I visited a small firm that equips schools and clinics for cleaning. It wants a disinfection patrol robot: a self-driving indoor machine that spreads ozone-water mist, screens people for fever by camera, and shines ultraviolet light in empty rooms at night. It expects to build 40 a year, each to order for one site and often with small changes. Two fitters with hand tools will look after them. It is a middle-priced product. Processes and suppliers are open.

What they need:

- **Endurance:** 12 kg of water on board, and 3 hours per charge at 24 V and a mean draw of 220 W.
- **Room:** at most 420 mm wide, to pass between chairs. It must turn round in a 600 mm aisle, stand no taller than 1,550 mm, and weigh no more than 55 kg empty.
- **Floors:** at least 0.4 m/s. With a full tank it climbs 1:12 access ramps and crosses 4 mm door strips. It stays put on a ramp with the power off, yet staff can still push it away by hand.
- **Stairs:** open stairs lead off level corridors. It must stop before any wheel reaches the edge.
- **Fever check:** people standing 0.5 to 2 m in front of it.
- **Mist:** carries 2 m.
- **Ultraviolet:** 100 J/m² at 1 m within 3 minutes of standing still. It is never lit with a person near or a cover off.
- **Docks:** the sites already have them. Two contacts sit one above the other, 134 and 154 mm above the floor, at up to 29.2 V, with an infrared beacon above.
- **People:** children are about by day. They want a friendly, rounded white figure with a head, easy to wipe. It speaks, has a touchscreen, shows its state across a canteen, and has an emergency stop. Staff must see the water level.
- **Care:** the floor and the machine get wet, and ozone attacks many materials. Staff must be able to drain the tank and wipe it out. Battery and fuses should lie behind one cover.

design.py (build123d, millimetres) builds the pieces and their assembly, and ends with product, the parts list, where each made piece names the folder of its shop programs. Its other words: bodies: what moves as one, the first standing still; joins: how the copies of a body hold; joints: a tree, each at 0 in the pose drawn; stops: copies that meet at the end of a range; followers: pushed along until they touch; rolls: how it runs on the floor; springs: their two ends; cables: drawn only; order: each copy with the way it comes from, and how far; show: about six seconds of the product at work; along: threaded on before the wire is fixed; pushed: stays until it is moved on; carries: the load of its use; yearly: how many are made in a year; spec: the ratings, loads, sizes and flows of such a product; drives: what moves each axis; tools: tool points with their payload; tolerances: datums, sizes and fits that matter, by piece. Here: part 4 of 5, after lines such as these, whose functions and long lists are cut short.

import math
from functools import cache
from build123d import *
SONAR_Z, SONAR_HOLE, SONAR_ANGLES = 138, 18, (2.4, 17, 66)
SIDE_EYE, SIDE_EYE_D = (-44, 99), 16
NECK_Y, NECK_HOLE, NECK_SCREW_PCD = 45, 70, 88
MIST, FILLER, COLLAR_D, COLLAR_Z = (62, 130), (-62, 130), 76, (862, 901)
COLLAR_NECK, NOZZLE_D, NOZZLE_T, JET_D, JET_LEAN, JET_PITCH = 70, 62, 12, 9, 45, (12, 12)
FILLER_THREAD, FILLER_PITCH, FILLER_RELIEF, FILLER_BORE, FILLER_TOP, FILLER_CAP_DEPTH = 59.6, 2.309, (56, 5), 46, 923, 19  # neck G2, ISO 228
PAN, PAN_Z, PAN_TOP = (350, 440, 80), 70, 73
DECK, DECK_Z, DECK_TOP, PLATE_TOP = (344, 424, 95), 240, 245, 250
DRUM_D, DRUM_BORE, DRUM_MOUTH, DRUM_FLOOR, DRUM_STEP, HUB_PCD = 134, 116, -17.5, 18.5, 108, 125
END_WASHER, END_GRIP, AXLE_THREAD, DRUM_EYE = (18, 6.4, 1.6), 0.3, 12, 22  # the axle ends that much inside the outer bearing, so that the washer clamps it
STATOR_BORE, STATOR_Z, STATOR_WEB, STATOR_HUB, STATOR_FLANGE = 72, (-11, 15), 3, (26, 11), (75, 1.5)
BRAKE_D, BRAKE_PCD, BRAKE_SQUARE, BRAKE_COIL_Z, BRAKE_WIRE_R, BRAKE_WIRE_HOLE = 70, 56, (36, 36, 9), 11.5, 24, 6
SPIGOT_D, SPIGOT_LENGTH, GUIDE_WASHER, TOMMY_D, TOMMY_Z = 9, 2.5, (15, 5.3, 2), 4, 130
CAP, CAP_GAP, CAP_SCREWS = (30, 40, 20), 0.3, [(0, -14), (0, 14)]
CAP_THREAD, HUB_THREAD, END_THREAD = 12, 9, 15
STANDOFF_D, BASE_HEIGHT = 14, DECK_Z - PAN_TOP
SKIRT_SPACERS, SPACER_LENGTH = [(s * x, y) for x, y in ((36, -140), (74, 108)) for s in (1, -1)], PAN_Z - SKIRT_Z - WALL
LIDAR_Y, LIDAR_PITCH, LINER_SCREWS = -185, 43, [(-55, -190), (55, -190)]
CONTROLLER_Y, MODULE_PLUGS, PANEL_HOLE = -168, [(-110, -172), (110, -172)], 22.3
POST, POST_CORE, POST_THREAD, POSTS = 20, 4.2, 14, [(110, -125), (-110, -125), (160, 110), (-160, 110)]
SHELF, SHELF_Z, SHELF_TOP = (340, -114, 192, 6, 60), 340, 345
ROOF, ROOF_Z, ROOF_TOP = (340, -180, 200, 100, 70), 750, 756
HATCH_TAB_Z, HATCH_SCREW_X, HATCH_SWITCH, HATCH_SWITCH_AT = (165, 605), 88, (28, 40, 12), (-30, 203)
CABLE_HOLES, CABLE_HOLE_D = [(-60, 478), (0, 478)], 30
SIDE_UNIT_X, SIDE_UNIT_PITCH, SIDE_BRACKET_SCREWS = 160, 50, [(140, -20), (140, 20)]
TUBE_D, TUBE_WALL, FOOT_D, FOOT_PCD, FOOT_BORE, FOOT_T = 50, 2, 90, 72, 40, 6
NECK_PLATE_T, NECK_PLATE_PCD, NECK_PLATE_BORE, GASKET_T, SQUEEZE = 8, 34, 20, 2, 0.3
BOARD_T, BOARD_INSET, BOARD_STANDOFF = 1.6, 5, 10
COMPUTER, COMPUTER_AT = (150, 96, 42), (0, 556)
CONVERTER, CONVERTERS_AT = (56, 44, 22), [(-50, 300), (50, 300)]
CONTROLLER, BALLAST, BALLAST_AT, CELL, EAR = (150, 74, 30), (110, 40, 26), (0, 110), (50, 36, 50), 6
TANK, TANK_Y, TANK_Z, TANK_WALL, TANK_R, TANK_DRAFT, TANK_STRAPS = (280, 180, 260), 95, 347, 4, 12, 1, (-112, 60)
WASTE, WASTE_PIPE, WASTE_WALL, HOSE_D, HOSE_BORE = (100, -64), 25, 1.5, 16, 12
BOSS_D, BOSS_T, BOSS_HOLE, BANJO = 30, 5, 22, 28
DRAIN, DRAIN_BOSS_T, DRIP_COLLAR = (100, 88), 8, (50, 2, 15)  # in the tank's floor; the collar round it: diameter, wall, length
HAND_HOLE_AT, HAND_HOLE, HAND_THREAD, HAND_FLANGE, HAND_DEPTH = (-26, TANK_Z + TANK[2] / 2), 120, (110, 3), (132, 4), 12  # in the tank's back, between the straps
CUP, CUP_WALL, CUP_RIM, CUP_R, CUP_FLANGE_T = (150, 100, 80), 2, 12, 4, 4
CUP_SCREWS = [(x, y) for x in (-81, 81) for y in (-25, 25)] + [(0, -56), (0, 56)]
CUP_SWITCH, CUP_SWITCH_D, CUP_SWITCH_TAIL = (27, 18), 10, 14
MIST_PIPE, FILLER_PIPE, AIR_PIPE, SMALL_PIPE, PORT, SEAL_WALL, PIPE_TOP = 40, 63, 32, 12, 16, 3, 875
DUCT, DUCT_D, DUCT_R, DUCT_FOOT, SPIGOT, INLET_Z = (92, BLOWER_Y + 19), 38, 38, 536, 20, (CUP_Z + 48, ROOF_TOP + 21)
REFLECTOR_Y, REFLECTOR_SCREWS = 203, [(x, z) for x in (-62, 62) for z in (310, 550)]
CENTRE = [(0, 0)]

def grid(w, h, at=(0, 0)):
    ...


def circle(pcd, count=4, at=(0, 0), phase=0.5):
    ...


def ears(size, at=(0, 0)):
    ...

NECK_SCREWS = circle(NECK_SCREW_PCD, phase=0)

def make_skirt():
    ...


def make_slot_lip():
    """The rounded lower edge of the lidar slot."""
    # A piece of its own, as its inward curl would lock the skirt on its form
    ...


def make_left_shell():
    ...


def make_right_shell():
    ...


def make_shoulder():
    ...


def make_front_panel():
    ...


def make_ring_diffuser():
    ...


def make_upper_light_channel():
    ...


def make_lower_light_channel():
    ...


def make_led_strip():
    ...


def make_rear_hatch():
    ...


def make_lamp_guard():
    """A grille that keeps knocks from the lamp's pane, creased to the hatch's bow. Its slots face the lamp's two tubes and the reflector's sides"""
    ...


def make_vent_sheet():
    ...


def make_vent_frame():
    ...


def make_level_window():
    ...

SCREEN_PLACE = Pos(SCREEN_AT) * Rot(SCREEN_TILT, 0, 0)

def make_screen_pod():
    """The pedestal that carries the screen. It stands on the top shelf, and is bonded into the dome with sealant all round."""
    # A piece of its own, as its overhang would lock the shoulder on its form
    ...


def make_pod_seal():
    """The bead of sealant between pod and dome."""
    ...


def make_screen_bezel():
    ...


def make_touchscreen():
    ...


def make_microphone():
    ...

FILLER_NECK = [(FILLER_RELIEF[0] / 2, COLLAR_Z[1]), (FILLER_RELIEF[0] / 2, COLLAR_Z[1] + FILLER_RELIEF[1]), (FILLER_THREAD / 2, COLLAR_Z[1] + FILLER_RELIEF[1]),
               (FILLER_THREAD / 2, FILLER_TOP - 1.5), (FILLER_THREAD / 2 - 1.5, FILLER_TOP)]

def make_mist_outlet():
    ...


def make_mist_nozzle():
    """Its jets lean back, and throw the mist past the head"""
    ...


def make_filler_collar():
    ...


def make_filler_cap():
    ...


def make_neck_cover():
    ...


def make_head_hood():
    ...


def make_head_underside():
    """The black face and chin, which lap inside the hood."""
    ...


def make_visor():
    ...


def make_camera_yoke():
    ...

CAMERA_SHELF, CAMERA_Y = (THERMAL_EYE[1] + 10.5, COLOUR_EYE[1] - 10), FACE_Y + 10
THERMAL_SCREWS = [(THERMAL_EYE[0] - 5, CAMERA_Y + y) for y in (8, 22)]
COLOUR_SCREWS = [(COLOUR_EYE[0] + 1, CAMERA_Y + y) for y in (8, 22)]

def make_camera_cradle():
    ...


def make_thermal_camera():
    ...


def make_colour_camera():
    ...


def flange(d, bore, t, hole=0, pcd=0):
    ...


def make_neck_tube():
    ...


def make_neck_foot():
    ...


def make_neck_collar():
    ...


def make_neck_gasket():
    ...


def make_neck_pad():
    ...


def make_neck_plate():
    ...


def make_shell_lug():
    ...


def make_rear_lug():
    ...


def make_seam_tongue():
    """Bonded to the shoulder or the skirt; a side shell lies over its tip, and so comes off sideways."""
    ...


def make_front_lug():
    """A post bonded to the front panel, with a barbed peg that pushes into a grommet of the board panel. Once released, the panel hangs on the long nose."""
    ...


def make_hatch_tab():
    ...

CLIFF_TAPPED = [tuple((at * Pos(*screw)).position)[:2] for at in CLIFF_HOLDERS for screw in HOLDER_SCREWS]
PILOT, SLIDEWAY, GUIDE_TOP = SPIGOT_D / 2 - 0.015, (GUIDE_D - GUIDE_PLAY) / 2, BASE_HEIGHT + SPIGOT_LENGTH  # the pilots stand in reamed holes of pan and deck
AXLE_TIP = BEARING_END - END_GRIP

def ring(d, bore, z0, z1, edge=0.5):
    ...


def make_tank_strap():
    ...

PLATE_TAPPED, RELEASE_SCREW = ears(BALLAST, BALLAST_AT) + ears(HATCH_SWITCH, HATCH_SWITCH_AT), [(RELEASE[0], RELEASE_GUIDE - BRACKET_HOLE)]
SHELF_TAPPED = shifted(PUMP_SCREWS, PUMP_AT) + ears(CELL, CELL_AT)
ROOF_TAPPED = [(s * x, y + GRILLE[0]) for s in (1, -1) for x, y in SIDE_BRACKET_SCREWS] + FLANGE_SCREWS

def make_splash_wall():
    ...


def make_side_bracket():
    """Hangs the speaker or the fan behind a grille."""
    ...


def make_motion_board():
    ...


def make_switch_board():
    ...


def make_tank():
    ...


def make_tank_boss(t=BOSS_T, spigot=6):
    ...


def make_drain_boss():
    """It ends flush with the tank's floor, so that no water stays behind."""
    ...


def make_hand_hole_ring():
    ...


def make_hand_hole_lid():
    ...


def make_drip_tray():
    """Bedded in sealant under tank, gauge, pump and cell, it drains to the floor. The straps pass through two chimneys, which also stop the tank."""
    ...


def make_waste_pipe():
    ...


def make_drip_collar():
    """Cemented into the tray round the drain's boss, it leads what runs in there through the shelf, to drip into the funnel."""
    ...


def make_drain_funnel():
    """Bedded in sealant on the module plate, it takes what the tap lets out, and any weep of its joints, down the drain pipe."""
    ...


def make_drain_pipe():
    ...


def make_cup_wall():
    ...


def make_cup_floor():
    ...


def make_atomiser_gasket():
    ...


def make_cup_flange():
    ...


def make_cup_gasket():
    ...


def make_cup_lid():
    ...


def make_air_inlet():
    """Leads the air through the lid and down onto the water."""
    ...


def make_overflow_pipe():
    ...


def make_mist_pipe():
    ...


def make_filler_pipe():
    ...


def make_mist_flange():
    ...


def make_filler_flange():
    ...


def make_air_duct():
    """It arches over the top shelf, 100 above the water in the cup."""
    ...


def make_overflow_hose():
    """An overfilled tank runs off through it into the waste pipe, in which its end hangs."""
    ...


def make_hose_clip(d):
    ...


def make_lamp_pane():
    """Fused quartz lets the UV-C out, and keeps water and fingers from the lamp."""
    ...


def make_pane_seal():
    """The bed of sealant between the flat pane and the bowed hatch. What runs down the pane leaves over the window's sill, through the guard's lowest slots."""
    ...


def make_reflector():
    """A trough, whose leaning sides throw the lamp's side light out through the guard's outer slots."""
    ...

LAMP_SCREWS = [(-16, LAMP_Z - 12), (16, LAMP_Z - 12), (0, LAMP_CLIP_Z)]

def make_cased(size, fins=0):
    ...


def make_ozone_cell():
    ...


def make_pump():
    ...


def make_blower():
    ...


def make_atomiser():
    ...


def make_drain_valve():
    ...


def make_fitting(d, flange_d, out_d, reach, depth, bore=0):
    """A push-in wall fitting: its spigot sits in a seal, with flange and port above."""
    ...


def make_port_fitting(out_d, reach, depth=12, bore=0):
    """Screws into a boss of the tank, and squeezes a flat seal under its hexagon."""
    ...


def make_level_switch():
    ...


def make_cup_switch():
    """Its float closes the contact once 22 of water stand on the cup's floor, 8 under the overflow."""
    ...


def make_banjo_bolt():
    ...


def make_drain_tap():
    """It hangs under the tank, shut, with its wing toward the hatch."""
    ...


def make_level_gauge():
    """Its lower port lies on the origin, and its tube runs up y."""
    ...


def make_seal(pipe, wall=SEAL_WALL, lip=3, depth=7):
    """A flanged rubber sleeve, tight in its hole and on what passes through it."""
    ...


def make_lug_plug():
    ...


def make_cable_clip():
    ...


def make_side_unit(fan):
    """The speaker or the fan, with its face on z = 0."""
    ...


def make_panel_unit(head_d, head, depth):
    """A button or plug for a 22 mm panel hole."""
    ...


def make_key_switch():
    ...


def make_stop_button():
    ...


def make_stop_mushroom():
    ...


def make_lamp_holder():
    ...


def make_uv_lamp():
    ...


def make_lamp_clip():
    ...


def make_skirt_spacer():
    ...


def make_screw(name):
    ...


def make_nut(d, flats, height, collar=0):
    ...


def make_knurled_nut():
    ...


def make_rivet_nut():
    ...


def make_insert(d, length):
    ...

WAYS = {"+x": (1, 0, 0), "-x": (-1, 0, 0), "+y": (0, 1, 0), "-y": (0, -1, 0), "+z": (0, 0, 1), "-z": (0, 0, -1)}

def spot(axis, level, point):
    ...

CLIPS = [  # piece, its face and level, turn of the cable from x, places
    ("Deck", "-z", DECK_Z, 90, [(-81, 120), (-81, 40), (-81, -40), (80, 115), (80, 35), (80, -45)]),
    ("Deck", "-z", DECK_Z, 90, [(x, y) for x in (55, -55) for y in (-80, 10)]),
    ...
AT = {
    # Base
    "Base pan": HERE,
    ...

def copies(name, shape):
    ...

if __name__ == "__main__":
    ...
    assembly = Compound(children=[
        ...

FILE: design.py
        *copies("Splash wall", make_splash_wall()),  # Splash wall
        *copies("Wall screw", make_screw("ISO7380 M5x8")),  # Wall screw
        *copies("Grommet", make_seal(CABLE_HOLE_D - 3, 1.5, 2, 5)),  # Grommet
        *copies("Computer", make_cased(COMPUTER, 14)),  # Computer
        *copies("Converter 12V", make_cased(CONVERTER, 6)),  # Converter 12V
        *copies("Converter 5V", make_cased(CONVERTER, 6)),  # Converter 5V
        *copies("Unit screw", make_screw("ISO7380 M4x8")),  # Unit screw
        *copies("Panel standoff", flange(4.2, 3, BOARD_STANDOFF)),  # Panel standoff
        *copies("Motion board", make_motion_board()),  # Motion board
        *copies("Switch board", make_switch_board()),  # Switch board
        *copies("Board screw", make_screw("ISO7380 M3x6")),  # Board screw
        *copies("Side bracket", make_side_bracket()),  # Side bracket
        *copies("Side bracket screw", make_screw("ISO7380 M4x8")),  # Side bracket screw
        *copies("Speaker", make_side_unit(False)),  # Speaker
        *copies("Fan", make_side_unit(True)),  # Fan
        *copies("Side unit screw", make_screw("ISO7380 M4x8")),  # Side unit screw
        *copies("Antenna", ring(46, 0, 0, 14, 3)),  # Antenna
        *copies("Stop button", make_stop_button()),  # Stop button
        *copies("Stop mushroom", make_stop_mushroom()),  # Stop mushroom
        *copies("Power switch", make_panel_unit(26, 3, 36)),  # Power switch
        *copies("Presence sensor", make_panel_unit(26, 5, 28)),  # Presence sensor
        *copies("Key switch", make_key_switch()),  # Key switch
        *copies("Reset button", make_panel_unit(26, 3, 36)),  # Reset button
        *copies("Brake release button", make_panel_unit(26, 3, 36)),  # Brake release button
        *copies("Button nut", make_nut(22, 26, 4)),  # Button nut
        *copies("Cable clip", make_cable_clip()),  # Cable clip
        *copies("Drip tray", make_drip_tray()),  # Drip tray
        *copies("Drip collar", make_drip_collar()),  # Drip collar
        *copies("Waste pipe", make_waste_pipe()),  # Waste pipe
        *copies("Tank", make_tank()),  # Tank
        *copies("Tank strap", make_tank_strap()),  # Tank strap
        *copies("Tank boss", make_tank_boss()),  # Tank boss
        *copies("Drain boss", make_drain_boss()),  # Drain boss
        *copies("Hand hole ring", make_hand_hole_ring()),  # Hand hole ring
        *copies("Hand hole seal", flange(HAND_HOLE, HAND_THREAD[0], GASKET_T)),  # Hand hole seal
        *copies("Hand hole lid", make_hand_hole_lid()),  # Hand hole lid
        *copies("Outlet fitting", make_port_fitting(11, 18, bore=4)),  # Outlet fitting
        *copies("Tube fitting", make_fitting(SMALL_PIPE, 18, 11, 18, 10, 4)),  # Tube fitting
        *copies("Level switch", make_level_switch()),  # Level switch
        *copies("Drain tap", make_drain_tap()),  # Drain tap
        *copies("Drain funnel", make_drain_funnel()),  # Drain funnel
        *copies("Drain pipe", make_drain_pipe()),  # Drain pipe
        *copies("Overflow barb", make_port_fitting(HOSE_BORE + 0.4, 6 + SPIGOT, bore=10)),  # Overflow barb
        *copies("Overflow hose", make_overflow_hose()),  # Overflow hose
        *copies("Hose clip", make_hose_clip(HOSE_D)),  # Hose clip
        *copies("Level gauge", make_level_gauge()),  # Level gauge
        *copies("Banjo bolt", make_banjo_bolt()),  # Banjo bolt
        *copies("Filler seal", make_seal(FILLER_PIPE)),  # Filler seal
        *copies("Port seal", flange(24, PORT, GASKET_T)),  # Port seal
        *copies("Small seal", make_seal(SMALL_PIPE)),  # Small seal
        *copies("Filler pipe", make_filler_pipe()),  # Filler pipe
        *copies("Pump", make_pump()),  # Pump
        *copies("Ozone cell", make_ozone_cell()),  # Ozone cell
        *copies("Pump screw", make_screw("ISO7380 M4x10")),  # Pump screw
        *copies("Blower", make_blower()),  # Blower
        *copies("Blower nut", make_rivet_nut()),  # Blower nut
        *copies("Blower screw", make_screw("ISO7380 M4x16")),  # Blower screw
        *copies("Cup wall", make_cup_wall()),  # Cup wall
        *copies("Cup floor", make_cup_floor()),  # Cup floor
        *copies("Cup flange", make_cup_flange()),  # Cup flange
        *copies("Overflow pipe", make_overflow_pipe()),  # Overflow pipe
        *copies("Cup gasket", make_cup_gasket()),  # Cup gasket
        *copies("Cup lid", make_cup_lid()),  # Cup lid
        *copies("Air inlet", make_air_inlet()),  # Air inlet
        *copies("Cup screw", make_screw("ISO7380 M4x16")),  # Cup screw
        *copies("Atomiser gasket", make_atomiser_gasket()),  # Atomiser gasket
        *copies("Atomiser", make_atomiser()),  # Atomiser
        *copies("Atomiser stud", flange(4, 0, 16)),  # Atomiser stud
        *copies("Atomiser nut", make_knurled_nut()),  # Atomiser nut
        *copies("Drain valve", make_drain_valve()),  # Drain valve
        *copies("Valve seal", flange(22, SMALL_PIPE, GASKET_T)),  # Valve seal
        *copies("Valve nut", make_nut(12, 17, 3)),  # Valve nut
        *copies("Cup switch", make_cup_switch()),  # Cup switch
        *copies("Cup switch seal", flange(16, CUP_SWITCH_D, GASKET_T)),  # Cup switch seal
        *copies("Cup switch nut", make_nut(CUP_SWITCH_D, 14, 5)),  # Cup switch nut
        *copies("Air duct", make_air_duct()),  # Air duct
        *copies("Duct clip", make_hose_clip(DUCT_D)),  # Duct clip
        *copies("Mist seal", make_seal(MIST_PIPE)),  # Mist seal
        *copies("Mist pipe", make_mist_pipe()),  # Mist pipe
        *copies("Mist flange", make_mist_flange()),  # Mist flange
        *copies("Filler flange", make_filler_flange()),  # Filler flange
        *copies("Flange screw", make_screw("ISO7380 M4x12")),  # Flange screw
        *copies("Mist outlet", make_mist_outlet()),  # Mist outlet
        *copies("Mist nozzle", make_mist_nozzle()),  # Mist nozzle
        *copies("Filler collar", make_filler_collar()),  # Filler collar
        *copies("Collar seal", ring(COLLAR_D + 0.8, COLLAR_NECK - 1.5, PIPE_TOP, COLLAR_Z[1], 1)),  # Collar seal
        *copies("Filler cap", make_filler_cap()),  # Filler cap
        *copies("Cap ring", flange(FILLER_THREAD + 0.2, FILLER_BORE, GASKET_T)),  # Cap ring
        *copies("Skirt", make_skirt()),  # Skirt
        *copies("Slot lip", make_slot_lip()),  # Slot lip
        *copies("Skirt spacer", make_skirt_spacer()),  # Skirt spacer
        *copies("Spacer screw", make_screw("ISO7380 M4x10")),  # Spacer screw
        *copies("Skirt screw", make_screw("ISO7380 M4x10")),  # Skirt screw
        *copies("Side sensor", ring(SIDE_EYE_D - 0.1, 0, -9, 0)),  # Side sensor
        *copies("Left shell", make_left_shell()),  # Left shell
        *copies("Right shell", make_right_shell()),  # Right shell
        *copies("Shell lug", make_shell_lug()),  # Shell lug
        *copies("Lug screw", make_screw("ISO7380 M4x10")),  # Lug screw
        *copies("Rear lug", make_rear_lug()),  # Rear lug
        *copies("Rear lug screw", make_screw("ISO7380 M5x8")),  # Rear lug screw
        *copies("Lug plug", make_lug_plug()),  # Lug plug
        *copies("Seam tongue", make_seam_tongue()),  # Seam tongue
        *copies("Sonar sleeve", make_seal(SONAR_HOLE - 3, 1.5, 0.7)),  # Sonar sleeve
        *copies("Sonar", ring(SONAR_HOLE - 3, 0, -16, 1)),  # Sonar
        *copies("Vent frame", make_vent_frame()),  # Vent frame
        *copies("Vent sheet", make_vent_sheet()),  # Vent sheet
        *copies("Level window", make_level_window()),  # Level window
        *copies("Front panel", make_front_panel()),  # Front panel
        *copies("Ring diffuser", make_ring_diffuser()),  # Ring diffuser
        *copies("Upper light channel", make_upper_light_channel()),  # Upper light channel
        *copies("Lower light channel", make_lower_light_channel()),  # Lower light channel
        *copies("LED strip", make_led_strip()),  # LED strip
        *copies("Front lug", make_front_lug()),  # Front lug
        *copies("Shoulder", make_shoulder()),  # Shoulder
        *copies("Shoulder screw", make_screw("ISO7380 M4x12")),  # Shoulder screw
        *copies("Screen pod", make_screen_pod()),  # Screen pod
        *copies("Pod seal", make_pod_seal()),  # Pod seal
        *copies("Screen bezel", make_screen_bezel()),  # Screen bezel
        *copies("Touchscreen", make_touchscreen()),  # Touchscreen
        *copies("Microphone", make_microphone()),  # Microphone
        *copies("Rear hatch", make_rear_hatch()),  # Rear hatch
        *copies("Hatch tab", make_hatch_tab()),  # Hatch tab
        *copies("Hatch insert", make_insert(4, 6)),  # Hatch insert
        *copies("Hatch screw", make_screw("ISO7380 M4x10")),  # Hatch screw
        *copies("Hatch switch", make_cased(HATCH_SWITCH)),  # Hatch switch
        *copies("Hatch switch screw", make_screw("ISO7380 M4x8")),  # Hatch switch screw
        *copies("Hatch magnet", flange(12, 0, 4)),  # Hatch magnet
        *copies("Dock sensor", ring(SIDE_EYE_D - 0.1, 0, -9, 0)),  # Dock sensor
        *copies("Lamp guard", make_lamp_guard()),  # Lamp guard
        *copies("Lamp pane", make_lamp_pane()),  # Lamp pane
        *copies("Pane seal", make_pane_seal()),  # Pane seal
        *copies("Reflector", make_reflector()),  # Reflector
        *copies("Reflector screw", make_screw("ISO7380 M3x12")),  # Reflector screw
        *copies("Reflector nut", make_nut(3, 5.5, 2.4, 1.6)),  # Reflector nut
        *copies("Lamp holder", make_lamp_holder()),  # Lamp holder
        *copies("Lamp clip", make_lamp_clip()),  # Lamp clip
        *copies("Holder screw", make_screw("ISO7380 M3x6")),  # Holder screw
        *copies("UV lamp", make_uv_lamp()),  # UV lamp
        *copies("Ballast", make_cased(BALLAST)),  # Ballast
        *copies("Ballast screw", make_screw("ISO7380 M4x8")),  # Ballast screw
        *copies("Neck foot", make_neck_foot()),  # Neck foot
        *copies("Neck tube", make_neck_tube()),  # Neck tube
        *copies("Neck collar", make_neck_collar()),  # Neck collar
        *copies("Neck plate", make_neck_plate()),  # Neck plate
        *copies("Neck gasket", make_neck_gasket()),  # Neck gasket
        *copies("Neck bolt", make_screw("ISO4762 M6x12")),  # Neck bolt
        *copies("Shelf grommet", make_seal(FOOT_BORE - 3, 1.5, 2, 5)),  # Shelf grommet
        *copies("Neck cover", make_neck_cover()),  # Neck cover
        *copies("Neck pad", make_neck_pad()),  # Neck pad
        *copies("Head underside", make_head_underside()),  # Head underside
        *copies("Visor", make_visor()),  # Visor
        *copies("Camera yoke", make_camera_yoke()),  # Camera yoke
        *copies("Yoke screw", make_screw("ISO7380 M4x16")),  # Yoke screw
        *copies("Yoke grommet", make_seal(NECK_PLATE_BORE - 3, 1.5, 2, 5)),  # Yoke grommet
        *copies("Camera cradle", make_camera_cradle()),  # Camera cradle
        *copies("Aim insert", make_insert(4, 5)),  # Aim insert
        *copies("Aim washer", flange(9, 4.3, 1)),  # Aim washer
        *copies("Aim screw", make_screw("ISO4762 M4x8")),  # Aim screw
        *copies("Thermal camera", make_thermal_camera()),  # Thermal camera
        *copies("Colour camera", make_colour_camera()),  # Colour camera
        *copies("Camera screw", make_screw("ISO4762 M2x6")),  # Camera screw
        *copies("Head hood", make_head_hood()),  # Head hood
        *copies("Hood insert", make_insert(3, 5)),  # Hood insert
        *copies("Hood screw", make_screw("ISO7380 M3x8")),  # Hood screw
    ])


# ======== The product
STEEL, PLATE, BAR, WET, WHITE = "mild steel S235", "aluminium 5052-H32", "aluminium 6061-T6", "stainless steel 316", "white paint"
PITCH = {2: 0.4, 3: 0.5, 4: 0.7, 5: 0.8, 6: 1}
CASTER = "swivel castor 50 mm, polyurethane, double ball race"
MOTOR = "frameless brushless outrunner motor 116 x 28, 24 V 200 W"
BRAKE = "spring-applied brake 70 x 16, 3 N m, released by 24 V 7 W"
ENCODER = "magnetic ring encoder 1024 lines with three Hall sensors"
LIDAR = "time-of-flight lidar 20 m, 5 V 2 W, with its motor"
STOP = "emergency stop switch 22 mm, latching, two normally closed contacts"


def thread(d, pitch, start, end, male=False):
    return {"male": male, "d": d, "pitch": pitch, "from": start, "to": end}


def tapped(d, points, a, b, axis="z"):
    return [thread(d, PITCH[d], spot(axis, a, point), spot(axis, b, point)) for point in points]


def both_ends(d, low, high, depth):
    return tapped(d, CENTRE, low, low + depth) + tapped(d, CENTRE, high, high - depth)


def made(material, finish, *threads):
    return {"material": material, "finish": finish, **({"threads": threads} if threads else {})}


def bought(name, finish, grams, *threads, **more):
    return {"bought": name, "finish": finish, "grams": grams, **({"threads": threads} if threads else {}), **more}


PANEL_THREAD = thread(22, 1, (0, 0, 0), (0, 0, -14), True)
PORT_THREAD = thread(PORT, 1.5, (0, 0, 0), (0, 0, -12), True)
PANEL_NUT = bought("panel nut M22 x 1", "black plastic", 2, thread(22, 1, (0, 0, 0), (0, 0, 4)))
SIDE_UNIT_THREADS = tapped(4, grid(SIDE_UNIT_PITCH, SIDE_UNIT_PITCH), 0, -8)
PIECES = {
    # Base
    "Base pan": made(STEEL, "black paint", *tapped(3, CLIFF_TAPPED, PAN_Z, PAN_TOP)),
    "Battery tray": made(STEEL, "black paint"),
    "Caster nut": {"bought": "CLINCH M5"},
    "Caster plate": bought(CASTER, "zinc steel", 80),
    "Caster fork": bought(CASTER, "blackened steel", 80),
    "Caster wheel": bought(CASTER, "black plastic", 50),
    "Caster screw": {"bought": "ISO7380 M5x10"},
    "Standoff": made(BAR, "aluminium", *both_ends(6, 0, BASE_HEIGHT, END_THREAD)),
    "Guide post": made("stainless steel 303", "stainless steel", *both_ends(5, -SPIGOT_LENGTH, GUIDE_TOP, END_THREAD)),
    "Guide washer": bought("heavy washer DIN 7349 for M5", "zinc steel", 2.4),
    "Guide screw": {"bought": "ISO7380 M5x12"},
    "Pan screw": {"bought": "ISO7380 M6x16"},
    "Spring": made("spring steel", "blackened steel"),
    "Buffer": made("rubber NBR", "black rubber"),
    "Deck": made(PLATE, "aluminium", *tapped(4, ears(CONTROLLER, (0, CONTROLLER_Y)), DECK_Z, DECK_TOP)),
    "Deck screw": {"bought": "ISO7380 M6x16"},
    "Deck nut": {"bought": "CLINCH M6"},
    "Dowel": {"bought": "ISO2338 6x12"},
    # Drive wheels, left then right
    "Carrier": made(BAR, "aluminium", *tapped(5, CAP_SCREWS, 0, CAP_THREAD)),
    "Bush": bought("PTFE-lined wrapped bush 12 x 14 x 20, ISO 3547", "bronze", 6),
    "Axle cap": made(BAR, "aluminium"),
    "Cap screw": {"bought": "ISO4762 M5x30"},
    "Axle": made("steel C45", "blackened steel", *tapped(6, CENTRE, AXLE_TIP, AXLE_TIP - AXLE_THREAD)),
    "Stator key": bought("parallel key 6 x 4 x 10, DIN 6885-3", "steel", 1.6),
    "Stator carrier": made(BAR, "aluminium"),
    "Stator": bought(MOTOR, "copper", 940),
    "Magnet ring": bought(MOTOR, "steel", 440),
    "Brake body": bought(BRAKE, "zinc steel", 300, *tapped(3, circle(BRAKE_PCD), STATOR_WEB / 2, STATOR_WEB / 2 + 7)),
    "Brake disc": bought(BRAKE, "blackened steel", 15),
    "Brake screw": {"bought": "ISO7380 M3x8"},
    "Encoder head": bought(ENCODER, "green plastic", 8),
    "Encoder ring": bought(ENCODER, "black plastic", 18),
    "Bearing inner": {"bought": "BEARING 6902"},
    "Bearing outer": {"bought": "BEARING 6902"},
    "Bearing washer": bought("shim washer 15 x 18, picked from 0.3 to 0.7 in steps of 0.05", "steel", 0.3),
    "Axle washer": bought("large washer ISO 7093 for M6", "zinc steel", 2.8),
    "Axle screw": {"bought": "ISO7380 M6x12"},
    "Lip seal": bought("shaft lip seal 15 x 24 x 4", "black rubber", 3, material="rubber NBR"),
    "Hub drum": made(BAR, "black anodised aluminium", *tapped(4, circle(HUB_PCD, 6), DRUM_MOUTH, DRUM_MOUTH + HUB_THREAD)),
    "Hub cover": made(BAR, "black anodised aluminium"),
    "Hub screw": {"bought": "ISO7380 M4x12"},
    "Hub cap": bought("domed sealing plug 22", "black rubber", 2, material="rubber NBR"),
    "Tyre": bought("solid SBR tyre 160 x 45", "black rubber", 320, material="rubber"),
    # Electrics of the base
    "Battery": bought("LiFePO4 battery pack 24 V 32 Ah with handle, protection board, thermistor and RS485 gauge", "blue plastic", 7200),
    "Battery strap": bought("hook-and-loop strap 25 x 1000", "black fabric", 30, material="fabric"),
    "Power board": made("FR4", "green plastic"),
    "Deck standoff": {"bought": "STANDOFF M3x12"},
    "Power board screw": {"bought": "ISO7380 M3x6"},
    "Wheel controller": bought("two-channel hub servo controller 24 V 2 x 15 A, RS485, with two high-side brake outputs", "black paint", 450),
    "Controller screw": {"bought": "ISO7380 M4x8"},
    "Module plug": bought("keyed bulkhead connector M22, mated pair", "black plastic", 45, PANEL_THREAD),
    "Plug nut": PANEL_NUT,
    "Lidar base": bought(LIDAR, "black plastic", 80, *tapped(3, grid(LIDAR_PITCH, LIDAR_PITCH), 0, 7)),
    "Lidar head": bought(LIDAR, "black plastic", 35),
    "Lidar screw": {"bought": "ISO7380 M3x8"},
    "Cliff sensor": bought("narrow-beam time-of-flight cliff sensor 5 V, 30 to 400 mm, with enable input and open-collector output", "black plastic", 8),
    "Cliff screw": {"bought": "TAPPING 2.9x9.5"},
    "Cliff holder": made("PA12", "black plastic"),
    "Cliff holder screw": {"bought": "ISO7380 M3x6"},
    "Slot liner": made("PA12", "black plastic"),
    "Slot cheek": made("ABS", "white plastic"),
    "Contact block": made("PA12", "black plastic"),
    "Tapping screw": {"bought": "TAPPING 3.5x13"},
    "Charging contact": made("copper", "nickel"),
    "Contact screw": {"bought": "ISO10642 M3x12"},
    "Contact nut": {"bought": "ISO10511 M3"},
    # Upper frame
    "Module plate": made(PLATE, "aluminium", *tapped(4, PLATE_TAPPED, DECK_TOP, PLATE_TOP), *tapped(5, RELEASE_SCREW, DECK_TOP, PLATE_TOP)),
    "Module bolt": {"bought": "ISO4762 M6x16"},
    "Frame post": made("aluminium 6063-T6", "aluminium", *both_ends(5, 0, ROOF_Z - PLATE_TOP, POST_THREAD)),
    "Post screw": {"bought": "ISO7380 M5x16"},
    "Shelf pin": {"bought": "ISO2338 3x18"},
    "Corner bracket": bought("cast corner bracket 28 x 28 for 20 mm profile", "aluminium", 14),
    "Bracket screw": {"bought": "ISO7380 M5x10"},
    "Slot nut": bought("spring-ball slot nut M5, slot 6", "zinc steel", 2, *tapped(5, CENTRE, -0.5, -5)),
    "Tank shelf": made(PLATE, "aluminium", *tapped(4, SHELF_TAPPED, SHELF_Z, SHELF_TOP)),
    "Shelf screw": {"bought": "ISO7380 M5x16"},
    "Shelf nut": {"bought": "ISO7040 M5"},
    "Top shelf": made(PLATE, "aluminium", *tapped(4, ROOF_TAPPED, ROOF_Z, ROOF_TOP), *tapped(6, circle(FOOT_PCD, at=(0, NECK_Y)), ROOF_Z, ROOF_TOP)),
    "Board panel": made(PLATE, "aluminium"),
    "Panel nut": {"bought": "CLINCH M4"},
    "Peg grommet": bought("panel grommet 8 x 12", "black rubber", 1, material="rubber EPDM"),
    "Release rod": made("stainless steel 304", "stainless steel"),
    "Release knob": bought("press-on ball knob 20 x 5, DIN 319", "black plastic", 5),
    "Release collar": bought("push-on retaining collar 5 x 11.5", "stainless steel", 0.3),
    "Release grommet": bought("panel grommet 5 x 9", "black rubber", 1, material="rubber EPDM"),
    "Release bracket": bought("cast corner bracket 28 x 28 for 20 mm profile", "aluminium", 14),
    "Release screw": {"bought": "ISO7380 M5x10"},
    "Splash wall": made("PVC", "grey plastic"),
    "Wall screw": {"bought": "ISO7380 M5x8"},
    "Grommet": bought("open grommet 30", "black rubber", 2, material="rubber EPDM"),
    # Electrics of the upper module
    "Computer": bought("fanless navigation computer 12 V 25 W with Wi-Fi and inertial sensor", "dark grey paint", 1100),
    "Converter 12V": bought("DC converter 24 V to 12 V 6 A", "aluminium", 110),
    "Converter 5V": bought("DC converter 24 V to 5 V 5 A", "aluminium", 110),
    "Unit screw": {"bought": "ISO7380 M4x8"},
    "Panel standoff": {"bought": "STANDOFF M3x10"},
    "Motion board": made("FR4", "green plastic"),
    "Switch board": made("FR4", "green plastic"),
    "Board screw": {"bought": "ISO7380 M3x6"},
    "Side bracket": made(PLATE, "black paint"),
    "Side bracket screw": {"bought": "ISO7380 M4x8"},
    "Speaker": bought("boxed speaker 8 ohm 5 W", "black plastic", 110, *SIDE_UNIT_THREADS),
    "Fan": bought("fan 60 x 25, 24 V 2 W", "black plastic", 60, *SIDE_UNIT_THREADS),
    "Side unit screw": {"bought": "ISO7380 M4x8"},
    "Antenna": bought("self-adhesive dual-band Wi-Fi puck antenna", "black plastic", 35),
    "Stop button": bought(STOP, "yellow plastic", 45, PANEL_THREAD),
    "Stop mushroom": bought(STOP, "red plastic", 12),
    "Power switch": bought("latching push switch 22 mm, 24 V 3 A", "stainless steel", 30, PANEL_THREAD),
    "Presence sensor": bought("24 GHz radar presence sensor 22 mm, 5 V, with a 2 A contact that closes only in an empty room", "white plastic", 20, PANEL_THREAD),
    "Key switch": bought("key switch 22 mm, 24 V 3 A", "stainless steel", 40, PANEL_THREAD),
    "Reset button": bought("momentary push switch 22 mm, 24 V 3 A", "blue plastic", 25, PANEL_THREAD),
    "Brake release button": bought("momentary push switch 22 mm, 24 V 3 A", "black plastic", 25, PANEL_THREAD),
    "Button nut": PANEL_NUT,
    "Cable clip": bought("self-adhesive nylon wire saddle 14", "white plastic", 1),
    # Tank and mist
    "Drip tray": made("PVC", "grey plastic"),
    "Drip collar": made("PVC", "grey plastic"),
    "Waste pipe": made("PVC", "grey plastic"),
    "Tank": made("HDPE", "#dfe3dc plastic"),
    "Tank strap": bought("hook-and-loop strap 25 x 1000", "black fabric", 30, material="fabric"),
    "Tank boss": bought("polyethylene spin-weld boss M16 x 1.5", "#dfe3dc plastic", 3, thread(PORT, 1.5, (0, 0, BOSS_T), (0, 0, -6)), material="HDPE"),
    "Drain boss": bought("polyethylene flush spin-weld boss M16 x 1.5", "#dfe3dc plastic", 4, thread(PORT, 1.5, (0, 0, DRAIN_BOSS_T), (0, 0, -TANK_WALL)), material="HDPE"),
    "Hand hole ring": bought("polyethylene weld-in tank neck 110", "#dfe3dc plastic", 36, thread(*HAND_THREAD, (0, 0, HAND_FLANGE[1]), (0, 0, -HAND_DEPTH)), material="HDPE"),
    "Hand hole seal": bought("flat seal 110 x 120 x 2", "red rubber", 4, material="silicone"),
    "Hand hole lid": bought("screw-in tank lid 110 with sunk grip", "white plastic", 72, thread(*HAND_THREAD, (0, 0, 0), (0, 0, -HAND_DEPTH - 2), True), material="HDPE"),
    "Outlet fitting": bought("PVDF fitting M16 x 1.5 for 6 x 4 tube", "white plastic", 10, PORT_THREAD),
    "Tube fitting": bought("PVDF push-in wall fitting for 6 x 4 tube", "white plastic", 6),
    "Level switch": bought("PVDF side float switch M16 x 1.5", "white plastic", 20, PORT_THREAD),
    "Drain tap": bought("PVDF ball drain tap M16 x 1.5, bore 10", "blue plastic", 30, PORT_THREAD),
    "Drain funnel": made("PVC", "grey plastic"),
    "Drain pipe": made("PVC", "grey plastic"),
    "Overflow barb": bought("PVDF hose barb M16 x 1.5, 12 mm", "white plastic", 8, PORT_THREAD),
    "Overflow hose": bought("silicone hose 12 x 16", "white rubber", 52, material="silicone"),
    "Hose clip": bought("worm-drive hose clip 16", "stainless steel", 10),
    "Level gauge": bought("tube level gauge with banjo ends, 186 centres", "#b9c4bd plastic", 50),
    "Banjo bolt": bought("PVDF banjo bolt M16 x 1.5", "grey plastic", 16, thread(PORT, 1.5, (0, 0, -BANJO), (0, 0, -BANJO - 14), True)),
    "Filler seal": bought("pipe seal 63", "black rubber", 15, material="rubber FKM"),
    "Port seal": bought("flat seal 16 x 24 x 2", "black rubber", 1, material="rubber FKM"),
    "Small seal": bought("pipe seal 12", "black rubber", 3, material="rubber FKM"),
    "Filler pipe": made("PVC", "grey plastic"),
    "Pump": bought("diaphragm pump 24 V 8 W, ozone-resistant", "black plastic", 320),
    "Ozone cell": bought("electrolytic ozone cell 24 V 24 W with current regulator", "white plastic", 260),
    "Pump screw": {"bought": "ISO7380 M4x10"},
    "Blower": bought("sealed blower 24 V 10 W", "black plastic", 190),
    "Blower nut": bought("knurled rivet nut M4", "stainless steel", 1.5, *tapped(4, CENTRE, 1, -10)),  # drawn without its bulge
    "Blower screw": {"bought": "ISO7380 M4x16"},
    "Cup wall": made(WET, "stainless steel"),
    "Cup floor": made(WET, "stainless steel"),
    "Cup flange": made(WET, "stainless steel", *tapped(4, CUP_SCREWS, 0, CUP_FLANGE_T)),
    "Overflow pipe": made(WET, "stainless steel"),
    "Cup gasket": made("silicone", "red rubber"),
    "Cup lid": made(WET, "stainless steel"),
    "Air inlet": made(WET, "stainless steel"),
    "Cup screw": {"bought": "ISO7380 M4x16"},
    "Atomiser gasket": made("silicone", "red rubber"),
    "Atomiser": bought("four-disc ultrasonic atomiser 1.7 MHz 24 V 80 W", "stainless steel", 420),
    "Atomiser stud": bought("weld stud M4 x 16, ISO 13918", "stainless steel", 1.5, thread(4, PITCH[4], (0, 0, 1), (0, 0, 16), True), material=WET),
    "Atomiser nut": {"bought": "DIN466 M4", "material": WET, "finish": "stainless steel"},
    "Drain valve": bought("solenoid drain valve 24 V 4 W, normally open", "black plastic", 110, thread(12, 1, (0, 0, 0), (0, 0, 8), True)),
    "Valve seal": bought("flat seal 12 x 22 x 2", "black rubber", 1, material="rubber FKM"),
    "Valve nut": bought("PVDF lock nut M12 x 1", "white plastic", 1, thread(12, 1, (0, 0, 0), (0, 0, 3))),
    "Cup switch": bought("PVDF upright float switch M10 x 1.5, normally open", "white plastic", 10, thread(CUP_SWITCH_D, 1.5, (0, 0, 0), (0, 0, -CUP_SWITCH_TAIL), True)),
    "Cup switch seal": bought("flat seal 10 x 16 x 2", "black rubber", 0.5, material="rubber FKM"),
    "Cup switch nut": bought("PVDF lock nut M10 x 1.5", "white plastic", 1, thread(CUP_SWITCH_D, 1.5, (0, 0, 0), (0, 0, 5))),
    "Air duct": bought("wire-reinforced silicone air hose 32 x 38", "grey rubber", 160, material="silicone"),
    "Duct clip": bought("worm-drive hose clip 38", "stainless steel", 16),
    "Mist seal": bought("pipe seal 40", "black rubber", 10, material="rubber FKM"),
    "Mist pipe": made("PVC", "grey plastic"),
    "Mist flange": made("PVC", "grey plastic"),
    "Filler flange": made("PVC", "grey plastic"),
    "Flange screw": {"bought": "ISO7380 M4x12"},
    "Mist outlet": made("PVC", "white plastic"),
    "Mist nozzle": made("PVC", "white plastic"),
    "Filler collar": made("PVC", "white plastic", thread(FILLER_THREAD, FILLER_PITCH, (0, 0, FILLER_TOP), (0, 0, FILLER_NECK[2][1]), True)),
    "Collar seal": bought("silicone sleeve 68.5 x 76.8 x 26", "white rubber", 24, material="silicone"),
    "Filler cap": bought("vented tank cap G2", "white plastic", 22, thread(FILLER_THREAD, FILLER_PITCH, (0, 0, -FILLER_CAP_DEPTH), (0, 0, 0)), material="HDPE"),
    "Cap ring": bought("flat seal 46 x 60 x 2", "black rubber", 4, material="rubber FKM"),
    # Body shells
    "Skirt": made("ABS", WHITE),
    "Slot lip": made("PA12", WHITE),
    "Skirt spacer": bought("hexagon spacer M4 x 45, tapped at both ends", "zinc steel", 17, *both_ends(4, -SPACER_LENGTH, 0, 10)),
    "Spacer screw": {"bought": "ISO7380 M4x10"},
    "Skirt screw": {"bought": "ISO7380 M4x10"},
    "Side sensor": bought("infrared wall sensor 5 V, 16 mm", "black plastic", 5),
    "Left shell": made("ABS", WHITE),
    "Right shell": made("ABS", WHITE),
    "Shell lug": made("PA12", "white plastic"),
    "Lug screw": {"bought": "ISO7380 M4x10"},
    "Rear lug": made("PA12", "white plastic"),
    "Rear lug screw": {"bought": "ISO7380 M5x8"},
    "Lug plug": bought("blind grommet 20", "white rubber", 1, material="silicone"),
    "Seam tongue": made("PA12", "white plastic"),
    "Sonar sleeve": bought("sonar snap sleeve 15 x 18", "#c9cbc4 rubber", 1, material="silicone"),
    "Sonar": bought("ultrasonic range sensor 5 V, RS485", "white plastic", 12),
    "Vent frame": made("PA12", "white plastic"),
    "Vent sheet": made(PLATE, WHITE),
    "Level window": made("PC", "clear"),
    "Front panel": made("ABS", "#dddfd6 paint"),
    "Ring diffuser": made("acrylic", "#c4dcff plastic"),
    "Upper light channel": made("PA12", "white plastic"),
    "Lower light channel": made("PA12", "white plastic"),
    "LED strip": bought("side-bending LED strip 24 V 12 W, blue-white, 1.6 m", "#c4dcff plastic", 50),
    "Front lug": made("PA12", "white plastic"),
    "Shoulder": made("ABS", WHITE),
    "Shoulder screw": {"bought": "ISO7380 M4x12"},
    "Screen pod": made("PA12", WHITE),
    "Pod seal": bought("polyurethane sealant, white", "white rubber", 4, material="rubber"),
    "Screen bezel": made("acrylic", "black plastic"),
    "Touchscreen": bought("9.6 inch touchscreen 12 V 6 W", "#5c4252 plastic", 420),
    "Microphone": bought("USB microphone array 5 V", "black plastic", 5),
    # Rear hatch and lamp
    "Rear hatch": made("ABS", WHITE),
    "Hatch tab": made("PA12", "white plastic"),
    "Hatch insert": {"bought": "INSERT M4x6"},
    "Hatch screw": {"bought": "ISO7380 M4x10"},
    "Hatch switch": bought("magnetic door switch 24 V 2 A, closed within 12 mm of its magnet", "black plastic", 20),
    "Hatch switch screw": {"bought": "ISO7380 M4x8"},
    "Hatch magnet": {"bought": "MAGNET 12x4"},
    "Dock sensor": bought("infrared dock beacon receiver 5 V, 16 mm", "black plastic", 5),
    "Lamp guard": made("stainless steel 304", "stainless steel"),
    "Lamp pane": bought("fused quartz pane 100 x 294 x 2, edges ground", "clear", 129, material="glass"),
    "Pane seal": bought("neutral-cure silicone glazing sealant", "white rubber", 6, material="silicone"),
    "Reflector": made(PLATE, "polished aluminium"),
    "Reflector screw": {"bought": "ISO7380 M3x12"},
    "Reflector nut": {"bought": "ISO10511 M3"},
    "Lamp holder": bought("lamp holder 2G11", "white plastic", 25, *tapped(3, LAMP_SCREWS[:2], REFLECTOR_Y, REFLECTOR_Y + 7, "y")),
    "Lamp clip": bought("spring clip for a 2G11 lamp", "stainless steel", 6, *tapped(3, LAMP_SCREWS[2:], REFLECTOR_Y, REFLECTOR_Y + 6, "y")),
    "Holder screw": {"bought": "ISO7380 M3x6"},
    "UV lamp": bought("UV-C lamp 18 W, 2G11", "#cfd0f5 glass", 65),
    "Ballast": bought("electronic ballast 24 V", "white paint", 160),
    "Ballast screw": {"bought": "ISO7380 M4x8"},
    # Neck and head
    "Neck foot": made(PLATE, "aluminium"),
    "Neck tube": made(BAR, "aluminium"),
    "Neck collar": made(PLATE, "aluminium", *tapped(4, NECK_SCREWS, 0, FOOT_T)),
    "Neck plate": made(PLATE, "aluminium", *tapped(4, circle(NECK_PLATE_PCD), 0, NECK_PLATE_T)),
    "Neck gasket": made("silicone", "red rubber"),
    "Neck bolt": {"bought": "ISO4762 M6x12"},
    "Shelf grommet": bought("open grommet 40", "black rubber", 3, material="rubber EPDM"),
    "Neck cover": made("PA12", WHITE),
    "Neck pad": made("foam", "black rubber"),
    "Head underside": made("PA12", "black paint"),
    "Visor": made("PC", "black plastic"),
    "Camera yoke": made(PLATE, "black paint"),
    "Yoke screw": {"bought": "ISO7380 M4x16"},
    "Yoke grommet": bought("open grommet 20", "black rubber", 1, material="rubber EPDM"),
    "Camera cradle": made("PA12", "black paint"),
    "Aim insert": {"bought": "INSERT M4x5"},
    "Aim washer": bought("conical spring washer DIN 6796 for M4", "blackened steel", 0.4),  # drawn pressed flat
    "Aim screw": {"bought": "ISO4762 M4x8"},

    "Thermal camera": bought("infrared array camera 5 V 1 W, germanium lens", "dark grey paint", 35, *tapped(2, THERMAL_SCREWS, CAMERA_SHELF[0], CAMERA_SHELF[0] - 4)),
    "Colour camera": bought("USB colour camera 5 V 1 W", "dark grey paint", 25, *tapped(2, COLOUR_SCREWS, CAMERA_SHELF[1], CAMERA_SHELF[1] + 4)),
    "Camera screw": {"bought": "ISO4762 M2x6"},
    "Head hood": made("PA12", WHITE),
    "Hood insert": {"bought": "INSERT M3x5"},
    "Hood screw": {"bought": "ISO7380 M3x8"},
}
for name, piece in PIECES.items():
    if "bought" not in piece:
        piece["folder"] = name.lower().replace(" ", "_")


def of(name, *numbers):
    """These copies of a piece, or all of them."""
    return [f"{name}-{k}" for k in numbers or range(1, len(AT[name]) + 1)]


def half(side, *names):
    """The left (0) or right (1) half of the copies of these pieces."""
    return [copy for name in names for k, copy in enumerate(of(name)) if 2 * k // len(AT[name]) == side]


def joined(how, many, few):
    """Joins the copies of one piece to those of another, in even shares."""
    many, few = (of(n) if isinstance(n, str) else n for n in (many, few))
    return [[copy, few[k * len(few) // len(many)], how] for k, copy in enumerate(many)]


SHELLS = ["Left shell-1", "Right shell-1"]
CHANNELS = ["Upper light channel-1", "Lower light channel-1"]
CLIP_HOSTS = [f"{host}-1" for host, *_, points in CLIPS for _ in points]
SONAR_SLEEVES, SONAR_HEADS = ([of(name)[:3], of(name)[3:6], of(name)[6:]] for name in ("Sonar sleeve", "Sonar"))  # left, right, rear
JOINS = [join for how, pairs in {
    "weld": [("Battery tray", "Base pan"), ("Atomiser stud", "Cup floor"), ("Tank boss", "Tank"), ("Drain boss", "Tank"), ("Hand hole ring", "Tank"),  # spot, stud, spin and hot-gas welds; the others are TIG
             ("Neck foot", "Neck tube"), ("Neck collar", "Neck tube"), ("Neck plate", "Neck tube"), ("Cup floor", "Cup wall"), ("Cup flange", "Cup wall"), ("Overflow pipe", "Cup floor"),
             ("Air inlet", "Cup lid")],
    "press": [("Caster nut", "Base pan"), ("Deck standoff", "Deck"), ("Deck nut", "Deck"), ("Dowel", "Deck"), ("Panel standoff", "Board panel"), ("Bush", "Carrier"),
              ("Buffer", of("Guide post") * 2), ("Stator carrier", "Axle"), ("Hub cap", "Hub drum"), ("Bearing outer", ["Hub cover-1", "Hub drum-1", "Hub cover-2", "Hub drum-2"]),
              ("Lip seal", "Hub cover"), ("Grommet", ["Board panel-1", "Splash wall-1"]), (of("Small seal", 1, 2), "Tank"), (of("Small seal", 3), "Cup wall"),
              ("Tube fitting", of("Small seal", 3)), ("Filler seal", "Tank"), ("Filler pipe", "Filler seal"), ("Mist seal", "Cup lid"), ("Mist pipe", "Mist seal"),
              (["Blower-1", "Air inlet-1"], "Air duct"), ("Overflow hose", "Overflow barb"),
              ("Collar seal", ["Mist outlet-1", "Filler collar-1"]), ("Cap ring", "Filler cap"),
              *zip(SONAR_SLEEVES, ("Left shell", "Right shell", "Rear hatch")), ("Sonar", "Sonar sleeve"), ("Lug plug", SHELLS),
              ("Panel nut", "Board panel"), ("Peg grommet", "Board panel"), ("Release grommet", "Board panel"), (["Release knob-1", "Release collar-1"], "Release rod"),
              ("Shelf pin", "Frame post"), ("Blower nut", "Splash wall"), ("Shelf grommet", "Top shelf"), ("Yoke grommet", "Camera yoke"),
              ("Hatch insert", "Hatch tab"), ("Aim insert", "Camera cradle"), ("Hood insert", "Head hood"),  # melted in
              ("UV lamp", "Lamp holder")],  # plugged into spring contacts
    "clamp": [("Duct clip", "Air duct"), ("Hose clip", "Overflow hose")],
    "tie": [("Tank strap", "Tank"), ("Tank strap", "Tank shelf"), ("Battery strap", "Battery"), ("Battery strap", "Base pan")],  # closed by hook and loop
    "glue": [("Drip tray", "Tank shelf"), ("Magnet ring", "Hub drum"), ("Tyre", "Hub drum"), ("Stator", "Stator carrier"), ("Encoder head", "Stator carrier"), ("Encoder ring", "Hub cover"),
             ("Slot cheek", "Slot liner"), ("Antenna", "Top shelf"),
             ("Cable clip", CLIP_HOSTS), ("Waste pipe", "Drip tray"), ("Drip collar", "Drip tray"), ("Drain pipe", "Drain funnel"), ("Drain funnel", "Module plate"), ("Mist nozzle", "Mist outlet"),
             (["Mist outlet-1", "Mist flange-1"], "Mist pipe"), (["Filler collar-1", "Filler flange-1"], "Filler pipe"), ("Shell lug", SHELLS), ("Rear lug", SHELLS), ("Hatch tab", SHELLS),
             (of("Seam tongue")[::2], "Shoulder"), (of("Seam tongue")[1::2], "Skirt"), ("Slot lip", "Skirt"), (["Screen pod-1", "Shoulder-1"], "Pod seal"),
             (["Contact block-1", "Dock sensor-1", "Hatch magnet-1"], "Rear hatch"), (["Lamp pane-1", "Rear hatch-1"], "Pane seal"),
             ("Vent frame", SHELLS), ("Vent sheet", "Vent frame"), ("Level window", "Left shell"), (CHANNELS, "Front panel"), (CHANNELS, "Ring diffuser"), (CHANNELS, "LED strip"),
             ("Front lug", "Front panel"), ("Side sensor", "Skirt"), ("Touchscreen", "Screen bezel"), ("Screen bezel", "Screen pod"), ("Microphone", "Screen pod"), ("Visor", "Head underside")],
}.items() for pair in pairs for join in joined(how, *pair)]


def put(what, way=None, travel=30):
    names = what if isinstance(what, list) else [what] if what[0] == "@" else of(what)
    return {"put": names, **({"from": WAYS.get(way, way), "travel": travel} if way else {})}


def fit(what, travel=30, back=False):
    """Steps that bring each copy in along its own axis, those that lie alike together."""
    ways = {}
    for copy in what if isinstance(what, list) else of(what):
        name, _, number = copy.rpartition("-")
        axis = AT[name][int(number) - 1].z_axis.direction * (-1 if back else 1)
        ways.setdefault(tuple(round(v, 4) + 0 for v in axis), []).append(copy)
    return [put(names, way, travel) for way, names in ways.items()]


def reach(names, *path):
    return {"put": names, "path": list(path)}


def clips(host):
    return fit([copy for copy, on in zip(of("Cable clip"), CLIP_HOSTS) if on == f"{host}-1"])


def group(name, *steps):
    return {"group": name, "steps": list(steps)}


def drive_steps(k, side, out, inward):
    """A hub wheel on its carrier, built aside and lowered into the pan."""
    own = lambda *names: half(k, *names)
    near, far = zip(own("Bearing inner"), own("Bearing outer"))
    return [
        group(f"{side} axle", put(own("Axle")), put(own("Stator key"), "-z"), put(own("Stator carrier"), out, 50), put(own("Stator"), out, 50),
              put(own("Brake body", "Brake disc"), out), *fit(own("Brake screw")), put(own("Encoder head"), inward, 60), put(own("Bearing washer"), inward, 60)),
        group(f"{side} cover", put(own("Hub cover")), put(own("Lip seal"), out), put(list(near), out), put(own("Encoder ring"), out)),
        group(f"{side} carrier", put(own("Carrier")), put(own("Bush")[::2], "-z"), put(own("Bush")[1::2], "+z")),
        group(f"{side} drive", put(own("Hub drum")), put(list(far), inward, 50), put(own("Magnet ring"), inward, 50), put(f"@{side} axle", inward, 60),
              put(f"@{side} cover", inward, 70), *fit(own("Hub screw")), *fit(own("Axle washer")), *fit(own("Axle screw")), put(own("Hub cap"), out),
              put(own("Tyre"), out, 60), put(f"@{side} carrier", "+z", 90),
              put(own("Axle cap"), "-z"), *fit(own("Cap screw"), 40), put(of("Buffer", 5 + 2 * k, 6 + 2 * k), "+z"), put(own("Guide post"), "+z", 110),
              put(of("Buffer", 1 + 2 * k, 2 + 2 * k), "-z")),
        put(f"@{side} drive", "+z", 130)]


def shell_steps(k, side, out, inward):
    """A side shell with all that is bonded to it, brought in from its side and screwed from front and rear."""
    return [
        group(f"{side} side", put([SHELLS[k]]), put(half(k, "Shell lug", "Rear lug") + ["Level window-1"] * (k == 0), inward), put(half(k, "Hatch tab"), "-y"),
              *fit(half(k, "Hatch insert")), *fit(half(k, "Vent frame"), back=True), *fit(half(k, "Vent sheet")), *fit(SONAR_SLEEVES[k]), *fit(SONAR_HEADS[k])),
        put(f"@{side} side", out, 220), *fit(half(k, "Lug screw", "Rear lug screw"), 130), *fit(half(k, "Lug plug"))]


# Screws in metal are set with medium threadlocker, except those of the covers
# Service
#   Hatch, four screws       fuses, drain tap, ballast, lamp; the battery slides out by its handle; the atomiser comes down
#                            on four knurled nuts, and the cup is wiped out through its opening
#   Front panel, four pegs   pushed off by the release rod behind the hatch: boards, computer, converters, module plugs
#   Side shell, four screws  two in the front opening, two behind plugs: pump, ozone cell, blower, drain valve, level gauge, sonars, cliff sensors
#   Skirt, four screws       with the base on blocks and the side sensor unplugged behind the left shell: casters, and each wheel by the two screws of its cap
#   Tank                     emptied over a floor drain by the tap under it, and wiped out through the hand hole behind the hatch
#   Pushing it by hand       press the stop button or switch off, then hold the brake release button on the shoulder;
#                            with the battery out or dead, switch off and first plug the reserve pack from the box into its leads, behind the hatch
ORDER = [
    # Base
    put("Base pan"), put("Battery tray", "+z"), *fit("Caster nut"), put("Cliff holder", "+z"), *fit("Cliff holder screw", 50), *fit(half(1, "Cliff sensor")), *fit(half(1, "Cliff screw")),
    *[put([f"Caster {part}-{k}" for part in ("plate", "fork", "wheel")], "-z") for k in (1, 2, 3, 4)], *fit("Caster screw"),
    *drive_steps(0, "left", "+x", "-x"), *drive_steps(1, "right", "-x", "+x"), *fit(half(0, "Guide washer")), *fit(half(0, "Guide screw")),
    put("Standoff", "+z"), *fit("Pan screw"), put("Spring", "+z", 120), put("Skirt spacer", "-z"),
    *fit("Spacer screw"), put(["Lidar base-1", "Lidar head-1"], "+z"), *fit("Lidar screw"), put("Slot liner", "+z", 60), *fit("Tapping screw", 50), put("Slot cheek", "-y"),
    *fit(half(0, "Cliff sensor")), *fit(half(0, "Cliff screw")),
    group("deck", put("Deck"), *fit("Deck nut"), *fit("Dowel"), *fit("Deck standoff", back=True), *clips("Deck"), put(["Wheel controller-1", "Power board-1"], "-z"),
          *fit("Controller screw"), *fit("Power board screw"), *fit("Module plug"), *fit("Plug nut")),
    put("@deck", "+z", 60), *fit("Deck screw"), *fit(half(1, "Guide washer")), *fit(half(1, "Guide screw")),
    # Upper frame, tank and boards
    group("frame", put("Module plate"), *clips("Module plate"), put("Frame post", "+z"), *fit(half(0, "Post screw")), *fit("Shelf pin")), put("@frame", "+z", 50), *fit("Module bolt"),
    put(["Ballast-1", "Hatch switch-1", "Release bracket-1"], "+z"), *fit([*of("Ballast screw"), *of("Hatch switch screw"), "Release screw-1"]),
    group("drain", put("Drain funnel"), put("Drain pipe", "-z")), put("@drain", "+z", 250),
    put(of("Slot nut", 1, 2, 3, 4, 5, 7, 13, 15), "+z", 500), put(of("Slot nut", 6, 8, 9, 11, 14, 16), "+z", 400), put(of("Slot nut", 10, 12), "+z", 50),
    *fit("Corner bracket"), *fit("Bracket screw"), put("Tank shelf", "+z", 420), *clips("Tank shelf"), *fit("Shelf screw"),
    reach(of("Shelf nut", 1, 3), (0, 0, -40), (200, 0, 0)), reach(of("Shelf nut", 2, 4), (0, 0, -40), (-200, 0, 0)),
    put("Drip tray", "+z", 420), put("Waste pipe", "+z", 350), put("Drip collar", "+z"), put(["Pump-1", "Ozone cell-1"], "+z"), *fit("Pump screw"),
    group("splash wall", put("Splash wall"), *clips("Splash wall"), *fit("Blower nut"), put("Blower", "+y"), *fit("Blower screw", 60), *fit(half(1, "Grommet"))),
    put("@splash wall", "+z", 420), *fit(half(1, "Wall screw")),
    group("tank", put("Tank"), *fit([*of("Tank boss"), "Drain boss-1", "Hand hole ring-1"]), *fit(["Filler seal-1", "Hand hole seal-1", *of("Small seal", 1, 2), *of("Port seal")[:7]]),
          *fit(["Outlet fitting-1", *of("Level switch"), "Drain tap-1", "Hand hole lid-1", "Overflow barb-1", "Level gauge-1"], 70), *fit(of("Port seal")[7:]), *fit("Banjo bolt", 50)),
    put("@tank", "+z", 420), {"put": of("Tank strap"), "in_place": "tied"},
    *fit("Hose clip"), put("Overflow hose", "+z", 460),
    group("board panel", put("Board panel"), *clips("Board panel"), *fit("Panel standoff", back=True), *fit("Panel nut"), *fit("Peg grommet"), *fit("Release grommet"), *fit(half(0, "Grommet")),
          put(["Computer-1", "Converter 12V-1", "Converter 5V-1", "Motion board-1", "Switch board-1"], "-y"), *fit("Unit screw"), *fit("Board screw")),
    put("@board panel", "+z", 510), *fit(half(0, "Wall screw"), 90), put("Release collar", "+z"), put("Release rod", "+y", 450), put("Release knob", "+y"),
    # Mist cup, top shelf and neck tube
    group("cup", put("Cup wall"), put("Cup floor", "-z"), put("Cup flange", "+z"), put("Overflow pipe", "-z", 40), *fit("Atomiser stud"), put("Valve seal", "-z"),
          put("Drain valve", "-z"), *fit("Valve nut", 100), *fit("Cup switch seal", 100), *fit("Cup switch", 100), *fit("Cup switch nut"),
          *fit(["Small seal-3"]), *fit("Tube fitting"), put("Cup gasket", "+z")),
    group("lid", put("Cup lid"), put("Air inlet", "+z", 50), *fit("Mist seal")),
    group("top", put("Top shelf"), *clips("Top shelf"), put("@lid", "-z", 40), put("@cup", "-z", 60), *fit("Cup screw"), put("Side bracket", "-z"), *fit("Side bracket screw"),
          put(["Speaker-1", "Fan-1"], "-z", 70), *fit("Side unit screw"), put("Antenna", "+z"), *fit("Shelf grommet")),
    put("@top", "+z", 230), *fit(half(1, "Post screw")), *fit("Duct clip"), put("Air duct", "+z", 250),
    put(["Mist pipe-1", "Filler pipe-1"], "+z", 180), put(["Mist flange-1", "Filler flange-1"], "+z", 130), *fit("Flange screw"),
    put(["Mist outlet-1", "Filler collar-1"], "+z"), put("Mist nozzle", "+z"), put("Collar seal", "+z", 60),
    group("neck", put("Neck tube"), put("Neck foot", "-z"), put("Neck collar", "+z", 350), put("Neck plate", "+z")), put("@neck", "+z", 180), *fit("Neck bolt", 160),
    put("Neck gasket", "+z", 350),
    # Shells
    group("front", put("Upper light channel"), put("LED strip", "-y", 70), put("Lower light channel", "+y", 70), put("Ring diffuser", "-y", 70), put("Front panel", "-y", 70),
          put("Front lug", "+y", 70)),
    group("skirt", put("Skirt"), put("Slot lip", "+z", 40), *fit("Side sensor"), *fit(of("Seam tongue")[1::2], back=True)), put("@skirt", "-z", 130), *fit("Skirt screw"),
    *shell_steps(0, "left", "+x", "-x"), *shell_steps(1, "right", "-x", "+x"),
    group("shoulder", put("Shoulder"), *fit(["Stop button-1", "Stop mushroom-1", "Power switch-1", "Presence sensor-1", "Key switch-1", "Reset button-1", "Brake release button-1"], 60),
          *fit("Button nut", 50), *fit(of("Seam tongue")[::2], back=True)),
    put("@shoulder", "+z", 620), *fit("Shoulder screw"),
    group("screen", put("Screen bezel"), *fit("Touchscreen", back=True)),
    group("pod", put("Screen pod"), put("Microphone", "+z"), put("@screen", tuple(SCREEN_PLACE.z_axis.direction))),
    put("@pod", "+z", 160), {"put": of("Pod seal"), "in_place": "poured"}, put("@front", "-y", 120),
    group("cap", put("Filler cap"), put("Cap ring", "-z")), put("@cap", "+z"),
    # Through the hatch
    put("Battery", "+y", 400), {"put": of("Battery strap"), "in_place": "tied"},
    *[reach(of(name), (0, 0, -18), (0, 170, 0)) for name in ("Atomiser gasket", "Atomiser")], reach(of("Atomiser nut"), (0, 0, -28), (0, 170, 0)),
    group("lamp", put("Reflector"), put(["Lamp holder-1", "Lamp clip-1"], "+y", 40), *fit("Holder screw"), reach(["UV lamp-1"], (0, 0, 9), (0, 40, 0))),
    group("contacts", put("Contact block"), put("Charging contact", "+y"), *fit("Contact screw"), *fit("Contact nut")),
    group("hatch", put("Rear hatch"), put("@contacts", "-y"), *fit(SONAR_SLEEVES[2]), *fit(SONAR_HEADS[2]), *fit("Dock sensor"), *fit("Hatch magnet", back=True),
          put("Pane seal", "-y"), put("Lamp pane", "-y"), put("@lamp", "-y"), put("Lamp guard", "+y"), *fit("Reflector screw"), *fit("Reflector nut")),
    put("@hatch", "+y", 60), *fit("Hatch screw"),
    # Head
    put("Neck cover", "+z", 350), put("Neck pad", "+z"), put("Head underside", "+z"), put("Visor", "-y"),
    group("cameras", put("Camera cradle"), *fit("Aim insert"), put(["Thermal camera-1", "Colour camera-1"], "+y", 60), *fit("Camera screw"), put("Camera yoke", "+y", 60), *fit("Aim washer"), *fit("Aim screw")),
    reach(["@cameras"], (0, 70, 0), (0, 0, 160)), *fit("Yoke screw"), *fit("Yoke grommet"),
    group("hood", put("Head hood"), *fit("Hood insert")), put("@hood", "+z", 180), *fit("Hood screw", 70),
]

BODIES, JOINTS, STOPS = {"frame": []}, [], []
